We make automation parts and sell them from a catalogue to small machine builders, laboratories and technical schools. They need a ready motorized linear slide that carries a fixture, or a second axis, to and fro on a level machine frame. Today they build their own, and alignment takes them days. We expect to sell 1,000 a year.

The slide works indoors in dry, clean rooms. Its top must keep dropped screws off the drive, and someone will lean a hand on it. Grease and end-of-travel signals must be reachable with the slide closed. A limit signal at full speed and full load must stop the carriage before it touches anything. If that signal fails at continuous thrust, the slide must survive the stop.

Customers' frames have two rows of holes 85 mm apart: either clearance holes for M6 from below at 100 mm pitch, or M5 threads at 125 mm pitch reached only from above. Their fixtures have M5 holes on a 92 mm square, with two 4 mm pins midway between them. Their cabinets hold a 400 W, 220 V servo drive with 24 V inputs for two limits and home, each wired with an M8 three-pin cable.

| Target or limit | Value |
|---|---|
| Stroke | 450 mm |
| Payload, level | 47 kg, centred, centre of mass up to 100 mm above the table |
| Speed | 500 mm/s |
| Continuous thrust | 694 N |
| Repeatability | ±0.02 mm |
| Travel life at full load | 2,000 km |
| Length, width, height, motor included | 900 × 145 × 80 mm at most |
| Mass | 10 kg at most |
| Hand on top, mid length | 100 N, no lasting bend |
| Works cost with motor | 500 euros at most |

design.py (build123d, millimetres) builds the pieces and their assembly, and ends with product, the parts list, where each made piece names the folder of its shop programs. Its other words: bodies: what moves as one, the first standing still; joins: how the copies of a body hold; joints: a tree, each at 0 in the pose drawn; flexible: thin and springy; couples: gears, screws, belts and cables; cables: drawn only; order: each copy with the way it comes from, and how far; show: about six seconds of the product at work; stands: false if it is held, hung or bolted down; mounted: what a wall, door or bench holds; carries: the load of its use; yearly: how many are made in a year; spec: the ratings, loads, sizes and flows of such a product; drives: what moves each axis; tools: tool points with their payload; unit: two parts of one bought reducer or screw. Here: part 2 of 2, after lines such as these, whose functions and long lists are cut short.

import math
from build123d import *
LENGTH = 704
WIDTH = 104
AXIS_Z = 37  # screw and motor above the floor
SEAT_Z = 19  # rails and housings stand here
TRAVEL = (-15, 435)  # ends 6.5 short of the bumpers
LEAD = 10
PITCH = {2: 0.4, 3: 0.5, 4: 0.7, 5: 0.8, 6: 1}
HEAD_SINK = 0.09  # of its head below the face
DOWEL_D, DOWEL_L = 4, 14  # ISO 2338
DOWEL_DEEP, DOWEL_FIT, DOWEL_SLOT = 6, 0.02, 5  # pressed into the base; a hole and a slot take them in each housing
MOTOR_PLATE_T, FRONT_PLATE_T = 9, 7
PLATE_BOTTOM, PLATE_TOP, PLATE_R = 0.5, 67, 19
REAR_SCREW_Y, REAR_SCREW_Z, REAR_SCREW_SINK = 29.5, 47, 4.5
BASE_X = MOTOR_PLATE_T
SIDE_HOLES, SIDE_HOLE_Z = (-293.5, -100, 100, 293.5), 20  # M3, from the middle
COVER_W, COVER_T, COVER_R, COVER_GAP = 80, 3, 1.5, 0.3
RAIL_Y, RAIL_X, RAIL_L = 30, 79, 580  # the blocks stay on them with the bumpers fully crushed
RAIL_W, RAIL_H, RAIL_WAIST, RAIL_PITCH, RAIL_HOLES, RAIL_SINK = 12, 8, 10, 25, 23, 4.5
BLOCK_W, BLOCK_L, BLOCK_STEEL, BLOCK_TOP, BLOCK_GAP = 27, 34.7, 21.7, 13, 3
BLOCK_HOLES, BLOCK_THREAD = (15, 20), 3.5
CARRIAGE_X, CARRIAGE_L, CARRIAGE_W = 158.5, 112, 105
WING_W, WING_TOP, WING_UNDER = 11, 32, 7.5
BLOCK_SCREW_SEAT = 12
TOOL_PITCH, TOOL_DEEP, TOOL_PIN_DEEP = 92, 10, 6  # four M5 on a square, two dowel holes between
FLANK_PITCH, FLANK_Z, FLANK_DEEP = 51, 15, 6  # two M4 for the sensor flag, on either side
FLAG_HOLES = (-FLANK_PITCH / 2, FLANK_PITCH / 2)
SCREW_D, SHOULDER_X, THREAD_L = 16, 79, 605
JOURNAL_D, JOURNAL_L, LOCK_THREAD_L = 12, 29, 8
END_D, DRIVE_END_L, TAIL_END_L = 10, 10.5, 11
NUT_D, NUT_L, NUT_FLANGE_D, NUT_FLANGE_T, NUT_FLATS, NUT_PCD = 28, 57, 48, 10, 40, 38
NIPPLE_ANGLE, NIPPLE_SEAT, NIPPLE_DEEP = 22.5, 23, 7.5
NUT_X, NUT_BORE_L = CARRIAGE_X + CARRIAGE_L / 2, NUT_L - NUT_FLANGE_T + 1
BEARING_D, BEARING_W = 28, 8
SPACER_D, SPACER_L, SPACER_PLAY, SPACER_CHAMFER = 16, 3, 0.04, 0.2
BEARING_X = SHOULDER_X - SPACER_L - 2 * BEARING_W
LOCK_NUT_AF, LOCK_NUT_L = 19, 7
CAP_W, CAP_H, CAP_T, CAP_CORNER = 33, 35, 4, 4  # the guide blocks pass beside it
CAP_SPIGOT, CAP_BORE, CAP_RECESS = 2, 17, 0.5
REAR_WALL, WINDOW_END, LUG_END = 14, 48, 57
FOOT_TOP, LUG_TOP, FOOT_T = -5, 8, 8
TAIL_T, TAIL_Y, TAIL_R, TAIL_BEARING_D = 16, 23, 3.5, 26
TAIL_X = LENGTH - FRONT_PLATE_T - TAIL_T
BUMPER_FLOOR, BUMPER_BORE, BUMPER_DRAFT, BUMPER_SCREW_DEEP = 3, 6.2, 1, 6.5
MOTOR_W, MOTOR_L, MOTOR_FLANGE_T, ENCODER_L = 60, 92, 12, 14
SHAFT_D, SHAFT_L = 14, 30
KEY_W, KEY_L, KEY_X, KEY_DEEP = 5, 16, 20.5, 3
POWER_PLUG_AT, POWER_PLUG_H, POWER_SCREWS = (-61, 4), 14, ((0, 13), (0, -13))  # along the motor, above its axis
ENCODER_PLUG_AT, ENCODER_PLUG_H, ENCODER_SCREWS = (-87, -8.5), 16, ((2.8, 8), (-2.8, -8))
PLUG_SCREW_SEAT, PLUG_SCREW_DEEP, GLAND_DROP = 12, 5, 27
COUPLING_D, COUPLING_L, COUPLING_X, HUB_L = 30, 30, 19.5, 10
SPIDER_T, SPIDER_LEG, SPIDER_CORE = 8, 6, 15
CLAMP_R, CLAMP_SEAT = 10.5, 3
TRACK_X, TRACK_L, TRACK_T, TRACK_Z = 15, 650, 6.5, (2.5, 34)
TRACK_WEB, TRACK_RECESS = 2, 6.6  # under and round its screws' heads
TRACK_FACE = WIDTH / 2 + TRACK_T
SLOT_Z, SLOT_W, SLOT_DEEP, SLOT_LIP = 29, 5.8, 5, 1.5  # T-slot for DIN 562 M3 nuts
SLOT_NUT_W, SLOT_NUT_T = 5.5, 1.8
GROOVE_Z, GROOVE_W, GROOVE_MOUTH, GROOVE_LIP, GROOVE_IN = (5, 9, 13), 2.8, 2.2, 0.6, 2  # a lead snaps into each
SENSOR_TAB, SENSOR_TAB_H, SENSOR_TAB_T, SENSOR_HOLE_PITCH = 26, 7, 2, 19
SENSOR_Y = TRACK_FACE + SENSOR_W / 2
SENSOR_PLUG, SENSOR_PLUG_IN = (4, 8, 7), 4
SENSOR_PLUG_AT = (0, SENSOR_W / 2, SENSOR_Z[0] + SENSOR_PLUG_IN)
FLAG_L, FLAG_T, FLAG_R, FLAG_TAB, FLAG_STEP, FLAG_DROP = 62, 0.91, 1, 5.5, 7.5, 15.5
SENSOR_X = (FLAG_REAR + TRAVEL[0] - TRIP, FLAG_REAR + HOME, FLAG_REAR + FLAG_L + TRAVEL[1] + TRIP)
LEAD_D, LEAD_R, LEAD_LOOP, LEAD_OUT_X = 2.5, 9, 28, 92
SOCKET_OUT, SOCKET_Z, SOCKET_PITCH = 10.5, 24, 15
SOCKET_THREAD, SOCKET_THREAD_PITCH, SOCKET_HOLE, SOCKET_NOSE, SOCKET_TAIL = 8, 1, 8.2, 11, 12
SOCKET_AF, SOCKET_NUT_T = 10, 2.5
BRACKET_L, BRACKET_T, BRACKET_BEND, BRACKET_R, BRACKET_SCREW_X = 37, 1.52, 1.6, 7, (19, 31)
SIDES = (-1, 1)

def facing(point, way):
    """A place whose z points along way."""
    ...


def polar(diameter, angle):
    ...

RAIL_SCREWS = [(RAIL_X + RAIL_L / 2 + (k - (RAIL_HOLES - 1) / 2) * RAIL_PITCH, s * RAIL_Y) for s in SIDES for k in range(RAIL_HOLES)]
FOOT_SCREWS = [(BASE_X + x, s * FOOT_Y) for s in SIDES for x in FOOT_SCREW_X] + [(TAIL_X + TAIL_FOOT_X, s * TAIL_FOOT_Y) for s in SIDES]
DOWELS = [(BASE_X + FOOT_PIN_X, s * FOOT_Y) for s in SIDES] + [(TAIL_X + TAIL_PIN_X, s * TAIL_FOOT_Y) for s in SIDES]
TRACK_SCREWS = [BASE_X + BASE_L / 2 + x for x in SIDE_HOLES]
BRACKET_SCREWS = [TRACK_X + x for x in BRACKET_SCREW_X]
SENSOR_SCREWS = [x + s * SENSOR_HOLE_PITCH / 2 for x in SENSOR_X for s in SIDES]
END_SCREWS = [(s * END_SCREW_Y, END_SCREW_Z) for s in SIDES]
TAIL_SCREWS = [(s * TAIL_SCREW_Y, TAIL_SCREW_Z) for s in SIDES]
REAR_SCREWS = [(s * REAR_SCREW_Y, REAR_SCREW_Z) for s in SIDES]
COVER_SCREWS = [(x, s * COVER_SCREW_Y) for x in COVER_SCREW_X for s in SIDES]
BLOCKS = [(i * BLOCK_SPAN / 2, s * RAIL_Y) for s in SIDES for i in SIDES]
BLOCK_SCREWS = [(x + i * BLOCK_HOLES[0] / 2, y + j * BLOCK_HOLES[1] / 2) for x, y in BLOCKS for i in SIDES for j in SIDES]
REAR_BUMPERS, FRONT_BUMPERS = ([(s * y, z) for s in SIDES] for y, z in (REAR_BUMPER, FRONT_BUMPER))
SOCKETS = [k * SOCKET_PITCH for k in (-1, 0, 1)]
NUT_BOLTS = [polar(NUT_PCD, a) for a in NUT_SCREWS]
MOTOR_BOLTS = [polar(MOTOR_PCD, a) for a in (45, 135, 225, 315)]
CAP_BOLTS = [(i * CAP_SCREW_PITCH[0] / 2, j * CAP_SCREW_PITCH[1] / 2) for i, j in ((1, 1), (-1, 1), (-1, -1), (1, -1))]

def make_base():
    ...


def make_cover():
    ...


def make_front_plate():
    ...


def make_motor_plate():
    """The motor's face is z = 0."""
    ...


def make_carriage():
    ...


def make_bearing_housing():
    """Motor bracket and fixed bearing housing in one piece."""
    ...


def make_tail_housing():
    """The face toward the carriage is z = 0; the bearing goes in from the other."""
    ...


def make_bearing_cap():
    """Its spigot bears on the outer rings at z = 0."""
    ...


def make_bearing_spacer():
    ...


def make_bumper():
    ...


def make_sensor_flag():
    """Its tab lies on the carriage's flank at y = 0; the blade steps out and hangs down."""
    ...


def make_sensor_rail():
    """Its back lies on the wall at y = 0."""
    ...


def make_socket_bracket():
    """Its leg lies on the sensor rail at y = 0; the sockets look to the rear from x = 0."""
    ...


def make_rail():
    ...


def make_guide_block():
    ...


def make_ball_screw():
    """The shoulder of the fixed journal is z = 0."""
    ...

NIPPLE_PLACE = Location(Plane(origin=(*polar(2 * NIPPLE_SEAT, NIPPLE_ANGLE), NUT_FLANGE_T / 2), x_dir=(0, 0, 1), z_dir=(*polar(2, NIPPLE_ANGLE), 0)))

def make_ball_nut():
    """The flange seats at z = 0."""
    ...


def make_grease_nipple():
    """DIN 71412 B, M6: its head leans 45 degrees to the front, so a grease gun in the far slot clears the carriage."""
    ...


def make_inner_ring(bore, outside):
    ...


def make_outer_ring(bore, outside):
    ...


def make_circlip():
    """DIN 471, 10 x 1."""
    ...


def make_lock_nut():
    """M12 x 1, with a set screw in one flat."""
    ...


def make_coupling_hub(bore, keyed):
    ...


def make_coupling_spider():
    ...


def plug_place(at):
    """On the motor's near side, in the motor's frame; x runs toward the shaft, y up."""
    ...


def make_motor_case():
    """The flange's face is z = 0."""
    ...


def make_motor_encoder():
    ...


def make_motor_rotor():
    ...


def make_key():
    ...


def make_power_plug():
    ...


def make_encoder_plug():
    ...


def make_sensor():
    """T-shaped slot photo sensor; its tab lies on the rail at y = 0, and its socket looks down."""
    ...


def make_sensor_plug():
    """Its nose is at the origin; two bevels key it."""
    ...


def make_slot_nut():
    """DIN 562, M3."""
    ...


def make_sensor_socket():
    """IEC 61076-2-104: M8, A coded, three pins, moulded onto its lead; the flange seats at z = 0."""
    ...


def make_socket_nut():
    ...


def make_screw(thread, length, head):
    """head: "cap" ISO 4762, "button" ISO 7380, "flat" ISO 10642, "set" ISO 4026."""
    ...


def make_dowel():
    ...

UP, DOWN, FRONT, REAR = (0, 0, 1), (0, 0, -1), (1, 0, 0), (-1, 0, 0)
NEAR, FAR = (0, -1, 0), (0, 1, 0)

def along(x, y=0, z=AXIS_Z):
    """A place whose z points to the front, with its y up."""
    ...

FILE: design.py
def lead(k):
    """From the plug of sensor k down, round its spare loop, back along its groove and out to its socket."""
    x, z, groove = SENSOR_X[k], GROOVE_Z[k], TRACK_FACE - GROOVE_IN
    way = [((x, SENSOR_Y, SLOT_Z + SENSOR_PLUG_AT[2] - SENSOR_PLUG[2]), DOWN), ((x + LEAD_R, SENSOR_Y, z), FRONT),
           ((x + LEAD_LOOP, groove + 2 * LEAD_R, z), FRONT), ((x + LEAD_LOOP + LEAD_R, groove + LEAD_R, z), NEAR), ((x + LEAD_LOOP, groove, z), REAR),
           ((LEAD_OUT_X, groove, z), REAR), ((LEAD_OUT_X - 2 * LEAD_R, TRACK_FACE + LEAD_D, z), REAR),
           ((TRACK_X + BRACKET_T + SOCKET_TAIL, TRACK_FACE + SOCKET_OUT, SOCKET_Z + SOCKETS[k]), REAR)]
    return {"d": LEAD_D, "finish": "black rubber", "through": [["frame", list(p), list(d)] for p, d in way]}


if __name__ == "__main__":
    motor, table = along(0), Pos(CARRIAGE_X, 0, AXIS_Z)
    motor_hub, screw_hub = along(COUPLING_X), along(COUPLING_X + COUPLING_L) * Rot(0, 180, 0)
    clamp = facing((CLAMP_R, CLAMP_SEAT, HUB_L / 2), (0, 1, 0))
    power, signal = motor * plug_place(POWER_PLUG_AT), motor * plug_place(ENCODER_PLUG_AT)
    bearings = [along(BEARING_X + k * BEARING_W) for k in range(2)]
    cap, tail_bearing = along(BEARING_X + 2 * BEARING_W), along(SHOULDER_X + THREAD_L)
    lock = along(BEARING_X - SPACER_L - LOCK_NUT_L)
    bumpers = [facing((x, y, AXIS_Z + z), way) for x, pair, way in ((BASE_X + LUG_END, REAR_BUMPERS, FRONT), (TAIL_X, FRONT_BUMPERS, REAR)) for y, z in pair]
    flank, bracket = table * Pos(0, CARRIAGE_W / 2, FLANK_Z), Pos(TRACK_X, TRACK_FACE, SOCKET_Z)
    sensors = [Pos(x, TRACK_FACE, SLOT_Z) for x in SENSOR_X]
    sockets = [bracket * along(0, SOCKET_OUT, z) * Rot(0, 180, 0) for z in SOCKETS]
    rail, block, bumper, spacer, dowel = make_rail(), make_guide_block(), make_bumper(), make_bearing_spacer(), make_dowel()
    sensor, slot_nut, socket, socket_nut = make_sensor(), make_slot_nut(), make_sensor_socket(), make_socket_nut()
    inner_ring, outer_ring, sensor_plug = make_inner_ring(JOURNAL_D, 17.1), make_outer_ring(17.4, BEARING_D), make_sensor_plug()
    m2x16, m3x10, m3x20 = make_screw(2, 16, "cap"), make_screw(3, 10, "cap"), make_screw(3, 20, "cap")
    m4x6, m4x16, m5x20 = make_screw(4, 6, "button"), make_screw(4, 16, "cap"), make_screw(5, 20, "cap")
    m3x6, m3x8, button4, flat3 = make_screw(3, 6, "button"), make_screw(3, 8, "button"), make_screw(4, 16, "button"), make_screw(3, 10, "flat")
    assembly = Compound(children=[
        Pos(BASE_X, 0, 0) * make_base(),  # Base-1
        Pos(BASE_X + COVER_GAP, 0, PLATE_TOP) * make_cover(),  # Cover-1
        along(LENGTH - FRONT_PLATE_T, 0, 0) * make_front_plate(),  # Front plate-1
        along(0, 0, 0) * make_motor_plate(),  # Motor plate-1
        table * make_carriage(),  # Carriage-1
        Pos(BASE_X, 0, AXIS_Z) * make_bearing_housing(),  # Bearing housing-1
        along(TAIL_X) * make_tail_housing(),  # Tail housing-1
        cap * make_bearing_cap(),  # Bearing cap-1
        *[along(x) * spacer for x in (SHOULDER_X - SPACER_L, BEARING_X - SPACER_L)],  # Bearing spacer
        *[place * bumper for place in bumpers],  # Bumper
        flank * make_sensor_flag(),  # Sensor flag-1
        Pos(TRACK_X, WIDTH / 2, 0) * make_sensor_rail(),  # Sensor rail-1
        bracket * make_socket_bracket(),  # Socket bracket-1
        *[Pos(RAIL_X + RAIL_L / 2, s * RAIL_Y, SEAT_Z) * rail for s in SIDES],  # Guide rail
        *[Pos(CARRIAGE_X + x, y, SEAT_Z) * block for x, y in BLOCKS],  # Guide block
        along(SHOULDER_X) * make_ball_screw(),  # Ball screw-1
        along(NUT_X) * make_ball_nut(),  # Ball nut-1
        along(NUT_X) * NIPPLE_PLACE * make_grease_nipple(),  # Grease nipple-1
        *[place * inner_ring for place in bearings],  # Angular bearing inner ring
        *[place * outer_ring for place in bearings],  # Angular bearing outer ring
        tail_bearing * make_inner_ring(END_D, 15.1),  # Tail bearing inner ring-1
        tail_bearing * make_outer_ring(15.4, TAIL_BEARING_D),  # Tail bearing outer ring-1
        tail_bearing * Pos(0, 0, BEARING_W) * make_circlip(),  # Circlip-1
        lock * make_lock_nut(),  # Lock nut-1
        lock * facing((0, JOURNAL_D / 2 + 3, (LOCK_NUT_L - 1) / 2), (0, 1, 0)) * make_screw(3, 3, "set"),  # Set screw-1
        motor_hub * make_coupling_hub(SHAFT_D, True),  # Coupling motor hub-1
        screw_hub * make_coupling_hub(END_D, False),  # Coupling screw hub-1
        along(COUPLING_X + (COUPLING_L - SPIDER_T) / 2) * make_coupling_spider(),  # Coupling spider-1
        *[hub * clamp * m3x10 for hub in (motor_hub, screw_hub)],  # Clamp screw
        motor * make_motor_case(),  # Servo motor case-1
        motor * make_motor_encoder(),  # Servo motor encoder-1
        motor * make_motor_rotor(),  # Servo motor rotor-1
        Location(Plane(origin=(KEY_X, KEY_DEEP - SHAFT_D / 2, AXIS_Z), x_dir=FRONT, z_dir=NEAR)) * make_key(),  # Key-1
        power * make_power_plug(),  # Power plug-1
        signal * make_encoder_plug(),  # Encoder plug-1
        *[plug * Pos(x, y, PLUG_SCREW_SEAT) * m2x16 for plug, screws in ((power, POWER_SCREWS), (signal, ENCODER_SCREWS)) for x, y in screws],  # Plug screw
        *[place * sensor for place in sensors],  # Photo sensor
        *[place * Pos(SENSOR_PLUG_AT) * sensor_plug for place in sensors],  # Sensor plug
        *[place * Pos(0, 0, -BRACKET_T) * socket for place in sockets],  # Sensor socket
        *[place * socket_nut for place in sockets],  # Socket nut
        *[Pos(x, TRACK_FACE - SLOT_LIP, SLOT_Z) * Location(Plane.XZ) * slot_nut for x in BRACKET_SCREWS + SENSOR_SCREWS],  # Slot nut
        *[Pos(x, y, SEAT_Z - DOWEL_DEEP) * dowel for x, y in DOWELS],  # Dowel
        *[Pos(x, y, SEAT_Z + RAIL_H - RAIL_SINK) * m3x10 for x, y in RAIL_SCREWS],  # Rail screw
        *[table * Pos(x, y, BLOCK_SCREW_SEAT) * m3x20 for x, y in BLOCK_SCREWS],  # Block screw
        *[along(NUT_X + NUT_FLANGE_T) * Pos(y, z) * m5x20 for y, z in NUT_BOLTS],  # Nut screw
        *[facing((-MOTOR_FLANGE_T, y, AXIS_Z + z), REAR) * m5x20 for y, z in MOTOR_BOLTS],  # Motor screw
        *[Pos(x, y, SEAT_Z + FOOT_T) * m4x16 for x, y in FOOT_SCREWS],  # Foot screw
        *[facing((REAR_SCREW_SINK, y, z), REAR) * m4x16 for y, z in REAR_SCREWS],  # Housing screw
        *[facing((0, y, z), REAR) * button4 for y, z in END_SCREWS],  # Motor plate screw
        *[facing((LENGTH, y, z), FRONT) * button4 for y, z in END_SCREWS + TAIL_SCREWS],  # Front plate screw
        *[place * Pos(0, 0, BUMPER_FLOOR) * m3x8 for place in bumpers],  # Bumper screw, thread lock
        *[cap * Pos(x, y, CAP_SPIGOT + CAP_T - HEAD_SINK) * flat3 for x, y in CAP_BOLTS],  # Cap screw
        *[Pos(x, y, PLATE_TOP - HEAD_SINK) * flat3 for x, y in COVER_SCREWS],  # Cover screw
        *[facing((x, WIDTH / 2 + TRACK_WEB, SIDE_HOLE_Z), FAR) * m3x6 for x in TRACK_SCREWS],  # Sensor rail screw
        *[facing((x, TRACK_FACE + BRACKET_T, SLOT_Z), FAR) * m3x6 for x in BRACKET_SCREWS],  # Bracket screw
        *[facing((x, TRACK_FACE + SENSOR_TAB_T, SLOT_Z), FAR) * m3x6 for x in SENSOR_SCREWS],  # Sensor screw
        *[flank * facing((x, FLAG_T, 0), FAR) * m4x6 for x in FLAG_HOLES],  # Flag screw, thread lock
    ])


def copies(name, *numbers):
    """copies("Pin", 3) is Pin-1 to Pin-3; copies("Pin", 2, 3) is Pin-2 to Pin-3."""
    first, last = numbers if len(numbers) == 2 else (1, numbers[0])
    return [f"{name}-{k}" for k in range(first, last + 1)]


def put(names, way=None, travel=30):
    step = {"put": [names] if isinstance(names, str) else names}
    return {**step, "from": list(way), "travel": travel} if way else step


def thread(d, pitch, start, end, male=False):
    return {"male": male, "d": d, "pitch": pitch, "from": list(start), "to": list(end)}


def plug_threads(at, screws):
    return [thread(2, PITCH[2], *[(plug_place(at) * Pos(x, y, z)).position for z in (0, -PLUG_SCREW_DEEP)]) for x, y in screws]


MOTOR = "AC servo motor 400 W 220 V 2.8 A, 60 flange, 1.27 N m, 3.9 N m peak, 3000 rpm, with 23 bit absolute encoder"
BALL_SCREW = f"ball screw and nut 16 x 10, thread {THREAD_L} long, 10.8 kN, efficiency 92 % or better"
GUIDE = f"profile rail and carriage miniature 12, standard, {RAIL_L} long, 2.84 kN"
ANGULAR = "angular contact ball bearing 7001, 12 x 28 x 8, sealed, matched pair"
COUPLING = "backlash-free jaw coupling 30 x 30 with clamp hubs, bores 14 and 10, 7.5 N m"
SENSOR = "slot photo sensor, 5 mm slot, 24 V 15 mA, NPN, with three-pin plug and lead"
SILVER, BLACK = "silver anodised aluminium", "black anodised"

product = {
    "name": "Ball screw linear module, single-axis robot",
    "yearly": 1000,
    "pieces": {
        "Base": {"folder": "base", "material": "aluminium 6063-T6", "finish": SILVER},
        "Cover": {"folder": "cover", "material": "aluminium 6063-T6", "finish": SILVER},
        "Front plate": {"folder": "front_plate", "material": "aluminium 6061-T6", "finish": SILVER},
        "Motor plate": {"folder": "motor_plate", "material": "aluminium 6061-T6", "finish": SILVER},
        "Carriage": {"folder": "carriage", "material": "aluminium 6061-T6", "finish": SILVER},
        "Bearing housing": {"folder": "bearing_housing", "material": "aluminium 6061-T6", "finish": BLACK},
        "Tail housing": {"folder": "tail_housing", "material": "aluminium 6061-T6", "finish": BLACK},
        "Bearing cap": {"folder": "bearing_cap", "material": "steel C45", "finish": "blackened steel"},
        "Bearing spacer": {"folder": "bearing_spacer", "material": "steel C45", "finish": "ground steel"},
        "Bumper": {"folder": "bumper", "material": "TPU", "finish": "black rubber"},
        "Sensor flag": {"folder": "sensor_flag", "material": "stainless steel 304", "finish": "stainless steel"},
        "Sensor rail": {"folder": "sensor_rail", "material": "aluminium 6063-T6", "finish": SILVER},
        "Socket bracket": {"folder": "socket_bracket", "material": "stainless steel 304", "finish": "stainless steel"},
        "Guide rail": {"bought": GUIDE, "material": "bearing steel", "finish": "ground steel", "grams": 377},
        "Guide block": {"bought": GUIDE, "material": "bearing steel", "finish": "ground steel", "grams": 34,
                        "threads": [thread(3, PITCH[3], *[(i * BLOCK_HOLES[0] / 2, j * BLOCK_HOLES[1] / 2, z) for z in (BLOCK_TOP, BLOCK_TOP - BLOCK_THREAD)])
                                    for i in SIDES for j in SIDES]},
        "Ball screw": {"bought": BALL_SCREW, "material": "bearing steel", "finish": "blackened steel", "grams": 920,
                       "threads": [thread(SCREW_D, LEAD, (0, 0, 0), (0, 0, THREAD_L), True),
                                   thread(JOURNAL_D, 1, (0, 0, -JOURNAL_L), (0, 0, LOCK_THREAD_L - JOURNAL_L), True)]},
        "Ball nut": {"bought": BALL_SCREW, "material": "bearing steel", "finish": "blackened steel", "grams": 241,
                     "threads": [thread(SCREW_D, LEAD, (0, 0, NUT_FLANGE_T - NUT_L), (0, 0, NUT_FLANGE_T)),
                                 thread(6, PITCH[6], NIPPLE_PLACE.position, (NIPPLE_PLACE * Pos(0, 0, -NIPPLE_DEEP)).position)]},
        "Grease nipple": {"bought": "45 degree cone-head grease nipple DIN 71412 B, M6", "material": "zinc steel", "finish": "zinc steel", "grams": 7,
                          "threads": [thread(6, PITCH[6], (0, 0, -5.5), (0, 0, 0), True)]},
        "Angular bearing inner ring": {"bought": ANGULAR, "material": "bearing steel", "finish": "ground steel", "grams": 7},
        "Angular bearing outer ring": {"bought": ANGULAR, "material": "bearing steel", "finish": "ground steel", "grams": 14},
        "Tail bearing inner ring": {"bought": "BEARING 6000"},
        "Tail bearing outer ring": {"bought": "BEARING 6000"},
        "Circlip": {"bought": "shaft circlip DIN 471 10 x 1, groove 9.6 x 1.1", "material": "spring steel", "finish": "blackened steel", "grams": 0.4, "flexible": True},
        "Lock nut": {"bought": "precision bearing lock nut M12x1, 19 across flats", "material": "steel", "finish": "blackened steel", "grams": 10,
                     "threads": [thread(JOURNAL_D, 1, (0, 0, 0), (0, 0, LOCK_NUT_L)),
                                 thread(3, PITCH[3], *[(0, y / 2, (LOCK_NUT_L - 1) / 2) for y in (LOCK_NUT_AF, JOURNAL_D)])]},
        "Set screw": {"bought": "ISO4026 M3x3"},  # a brass pad in the nut lies between its tip and the thread
        **{name: {"bought": COUPLING, "material": "aluminium", "finish": SILVER, "grams": 19,
                  "threads": [thread(3, PITCH[3], (CLAMP_R, -0.5, HUB_L / 2), (CLAMP_R, -9, HUB_L / 2))]} for name in ("Coupling motor hub", "Coupling screw hub")},
        "Coupling spider": {"bought": COUPLING, "material": "TPU", "finish": "red plastic", "grams": 3},
        "Clamp screw": {"bought": "ISO4762 M3x10", "finish": "blackened steel"},
        "Servo motor case": {"bought": MOTOR, "material": "aluminium", "finish": "black paint", "grams": 860, "threads": plug_threads(POWER_PLUG_AT, POWER_SCREWS)},
        "Servo motor encoder": {"bought": MOTOR, "material": "PBT-GF30", "finish": "black plastic", "grams": 60, "threads": plug_threads(ENCODER_PLUG_AT, ENCODER_SCREWS)},
        "Servo motor rotor": {"bought": MOTOR, "material": "steel", "finish": "bright steel", "grams": 330},
        "Key": {"bought": "parallel key DIN6885 A 5 x 5 x 16, steel C45", "material": "steel C45", "finish": "bright steel", "grams": 3},
        "Power plug": {"bought": "servo motor power plug, 4 pins, 250 V 10 A, IP67", "material": "PBT-GF30", "finish": "black plastic", "grams": 14},
        "Encoder plug": {"bought": "servo motor encoder plug, 7 pins, 30 V 1 A, IP67", "material": "PBT-GF30", "finish": "black plastic", "grams": 7},
        "Plug screw": {"bought": "ISO4762 M2x16", "finish": "blackened steel"},
        "Photo sensor": {"bought": SENSOR, "material": "PBT-GF30", "finish": "black plastic", "grams": 2},
        "Sensor plug": {"bought": SENSOR, "material": "PA6", "finish": "white plastic", "grams": 0.3},
        "Sensor socket": {"bought": "circular connector M8 A, 3 pins, panel, rear mount, moulded onto its lead, 60 V, 3 A, IP67", "material": "brass, nickel plated",
                          "finish": "nickel", "grams": 5, "threads": [thread(SOCKET_THREAD, SOCKET_THREAD_PITCH, (0, 0, 0), (0, 0, SOCKET_NOSE), True)]},
        "Socket nut": {"bought": "panel nut M8 x 1, 10 across flats", "material": "brass, nickel plated", "finish": "nickel", "grams": 0.8,
                       "threads": [thread(SOCKET_THREAD, SOCKET_THREAD_PITCH, (0, 0, 0), (0, 0, SOCKET_NUT_T))]},
        "Slot nut": {"bought": "square nut DIN 562 M3", "material": "steel", "finish": "zinc steel", "grams": 0.3,
                     "threads": [thread(3, PITCH[3], (0, 0, 0), (0, 0, SLOT_NUT_T))]},
        "Dowel": {"bought": f"ISO2338 {DOWEL_D}x{DOWEL_L}"},
        "Rail screw": {"bought": "ISO4762 M3x10", "finish": "blackened steel"},
        "Block screw": {"bought": "ISO4762 M3x20", "finish": "blackened steel"},
        "Nut screw": {"bought": "ISO4762 M5x20", "finish": "blackened steel"},
        "Motor screw": {"bought": "ISO4762 M5x20", "finish": "blackened steel"},
        "Foot screw": {"bought": "ISO4762 M4x16", "finish": "blackened steel"},
        "Housing screw": {"bought": "ISO4762 M4x16", "finish": "blackened steel"},
        "Motor plate screw": {"bought": "ISO7380 M4x16", "finish": "stainless steel"},
        "Front plate screw": {"bought": "ISO7380 M4x16", "finish": "stainless steel"},
        "Bumper screw, thread lock": {"bought": "ISO7380 M3x8", "finish": "blackened steel"},
        "Cap screw": {"bought": "ISO10642 M3x10", "finish": "blackened steel"},
        "Cover screw": {"bought": "ISO10642 M3x10", "finish": "blackened steel"},
        "Sensor screw": {"bought": "ISO7380 M3x6"},
        "Sensor rail screw": {"bought": "ISO7380 M3x6"},
        "Bracket screw": {"bought": "ISO7380 M3x6"},
        "Flag screw, thread lock": {"bought": "ISO7380 M4x6"},
    },
    "bodies": {
        "frame": ["Base-1"],
        "carriage": ["Carriage-1", "Ball nut-1", "Grease nipple-1", "Sensor flag-1", *copies("Guide block", 4), *copies("Block screw", 16),
                     *copies("Nut screw", 4), *copies("Flag screw, thread lock", 2)],
        "screw": ["Ball screw-1", *copies("Angular bearing inner ring", 2), *copies("Bearing spacer", 2), "Lock nut-1", "Set screw-1",
                  "Tail bearing inner ring-1", "Circlip-1", "Coupling motor hub-1", "Coupling screw hub-1", "Coupling spider-1",
                  *copies("Clamp screw", 2), "Servo motor rotor-1", "Key-1"],
    },
    "joins": [
        *[[dowel, "Base-1", "press"] for dowel in copies("Dowel", 4)],
        ["Tail bearing inner ring-1", "Ball screw-1", "press"],
        ["Coupling motor hub-1", "Servo motor rotor-1", "clamp"],
        ["Coupling screw hub-1", "Ball screw-1", "clamp"],
    ],
    "joints": [
        {"name": "X", "type": "slide", "on": "frame", "moves": "carriage", "at": [CARRIAGE_X, 0, AXIS_Z], "axis": list(FRONT), "range": list(TRAVEL)},
        {"name": "screw", "type": "hinge", "on": "frame", "moves": "screw", "at": [BEARING_X + BEARING_W, 0, AXIS_Z], "axis": list(FRONT)},
    ],
    "couples": [{"follows": "screw", "drive": "X", "ratio": -360 / LEAD, "between": ["Ball screw-1", "Ball nut-1"], "unit": True}],
    # The motor turns the screw and the nut follows; the drive is stated at the slide, after a screw of 92 % and before friction
    "drives": [{"joint": "X", "by": ["Servo motor case-1", "Servo motor rotor-1"], "rated": 734, "peak": 2250, "speed": 500, "brake": False}],
    "tools": [{"on": "Carriage-1", "at": [CARRIAGE_X, 0, AXIS_Z + WING_TOP], "payload_kg": 47}],
    "carries": [{"on": ["Carriage-1"], "newtons": 460}],
    # Supply, from the servo drive in the machine's cabinet, whose two safe torque off inputs the emergency stop cuts:
    #   220 V three phase and earth, 2.8 A, 8.5 A peak: the motor, through the power plug (the machine's cable)
    #   5 V, 0.2 A and serial data: the encoder, through the encoder plug (the machine's cable)
    #   24 V, 3 x 15 mA: rear limit, home and front limit sensors, each through its own M8 socket and three-core lead (24 V, 0 V,
    #   signal), to the drive's inputs; each conducts while it is lit, so a broken lead reads as a trip
    # The cabinet holds the drive's breaker and a 0.5 A fuse for the 24 V. The power plug earths the motor's case, and its four
    # screws, in threads left bare, earth the frame.
    "cables": [lead(k) for k in range(3)],
    "order": [
        put("Base-1"),
        put(copies("Dowel", 2), UP),
        put(copies("Guide rail", 2), UP),
        put(copies("Rail screw", 2 * RAIL_HOLES), UP),  # the near rail against its shoulder, the far one dialled in from it
        put(["Guide block-1", "Guide block-3"], FRONT, LENGTH - 100),
        put(["Guide block-2", "Guide block-4"], FRONT, LENGTH - 160),
        put("Carriage-1", UP, 50),  # pushed over until its shoulder meets the near blocks
        put(copies("Block screw", 16), UP, 50),
        {"group": "fixed support", "steps": [
            put("Bearing housing-1"),
            put(["Angular bearing inner ring-1", "Angular bearing outer ring-1"], FRONT),
            put(["Angular bearing inner ring-2", "Angular bearing outer ring-2"], FRONT),
            put("Bearing cap-1", FRONT),
            put(copies("Cap screw", 4), FRONT),
            put(copies("Bumper", 2), FRONT),
            put(copies("Bumper screw, thread lock", 2), FRONT)]},
        put("@fixed support", UP, 50),
        put(copies("Foot screw", 4), UP, 60),
        {"group": "screw set", "steps": [
            put(["Ball screw-1", "Ball nut-1"]),
            put("Grease nipple-1", (0, *polar(2, NIPPLE_ANGLE))),
            put("Bearing spacer-1", REAR, 50)]},
        put("@screw set", FRONT, LENGTH - 30),  # through the carriage into the angular bearings
        put("Bearing spacer-2", REAR, 70),
        put("Lock nut-1", REAR, 70),  # with a deep socket, through the coupling's room
        put("Set screw-1", UP, 40),
        {"group": "tail support", "steps": [
            put("Tail housing-1"),
            put(copies("Bumper", 3, 4), REAR),
            put(copies("Bumper screw, thread lock", 3, 4), REAR)]},
        put("@tail support", FRONT, 40),
        put(copies("Dowel", 3, 4), UP, 50),  # pressed flush with its feet
        put(copies("Foot screw", 5, 6), UP, 60),
        put(["Tail bearing inner ring-1", "Tail bearing outer ring-1"], FRONT),  # pressed by its inner ring, with the screw's drive end backed up
        put("Circlip-1", FRONT),
        put(copies("Nut screw", 4), FRONT),  # at the motor end of the stroke, once the nut has found the screw's line
        put("Coupling screw hub-1", REAR, 60),
        put("Clamp screw-2", UP, 40),
        put("Motor plate-1", REAR),
        put(copies("Housing screw", 2) + copies("Motor plate screw", 2), REAR),
        put("Front plate-1", FRONT),
        put(copies("Front plate screw", 4), FRONT),
        {"group": "motor", "steps": [
            put(["Servo motor case-1", "Servo motor encoder-1", "Servo motor rotor-1"]),
            put("Key-1", NEAR),
            put("Coupling motor hub-1", FRONT),
            put("Clamp screw-1", UP),
            put("Coupling spider-1", FRONT)]},
        put("@motor", REAR, 60),
        put(copies("Motor screw", 4), REAR, 110),
        put(["Power plug-1", "Encoder plug-1"], NEAR),
        put(copies("Plug screw", 4), NEAR),
        put("Cover-1", UP),
        put(copies("Cover screw", 4), UP),
        {"group": "sensor set", "steps": [
            put("Sensor rail-1"),
            *[put(nut, FRONT, TRACK_L) for nut in copies("Slot nut", 8)],
            put("Socket bracket-1", FAR),
            put(copies("Bracket screw", 2), FAR),
            put(copies("Photo sensor", 3), FAR),
            put(copies("Sensor screw", 6), FAR),
            put(copies("Sensor socket", 3), FRONT),
            put(copies("Socket nut", 3), REAR),
            put(copies("Sensor plug", 3), DOWN)]},
        put("@sensor set", FAR),
        put(copies("Sensor rail screw", 4), FAR),
        put("Sensor flag-1", UP),
        put(copies("Flag screw, thread lock", 2), FAR),
    ],
    "show": [{"move": {"X": TRAVEL[0]}, "seconds": 0.5}, {"move": {"X": TRAVEL[1]}, "seconds": 1.5}, {"move": {"X": 285}, "seconds": 0.8},
             {"move": {"X": 135}, "seconds": 0.8}, {"move": {"X": TRAVEL[1]}, "seconds": 1.1}, {"move": {"X": 0}, "seconds": 1.4}],
    "stands": False,
    "mounted": ["Base-1"],
    "spec": {"size": [LENGTH + MOTOR_L, CARRIAGE_W / 2 + TRACK_FACE + SOCKET_OUT + BRACKET_R, AXIS_Z + WING_TOP], "grams": 8400, "volts": 220, "watts": 400,
             "mates": [["Carriage-1", f"holes {TOOL_PITCH}"]], "loads": [{"on": "Carriage-1", "newtons": 694, "way": list(REAR)}]},
}
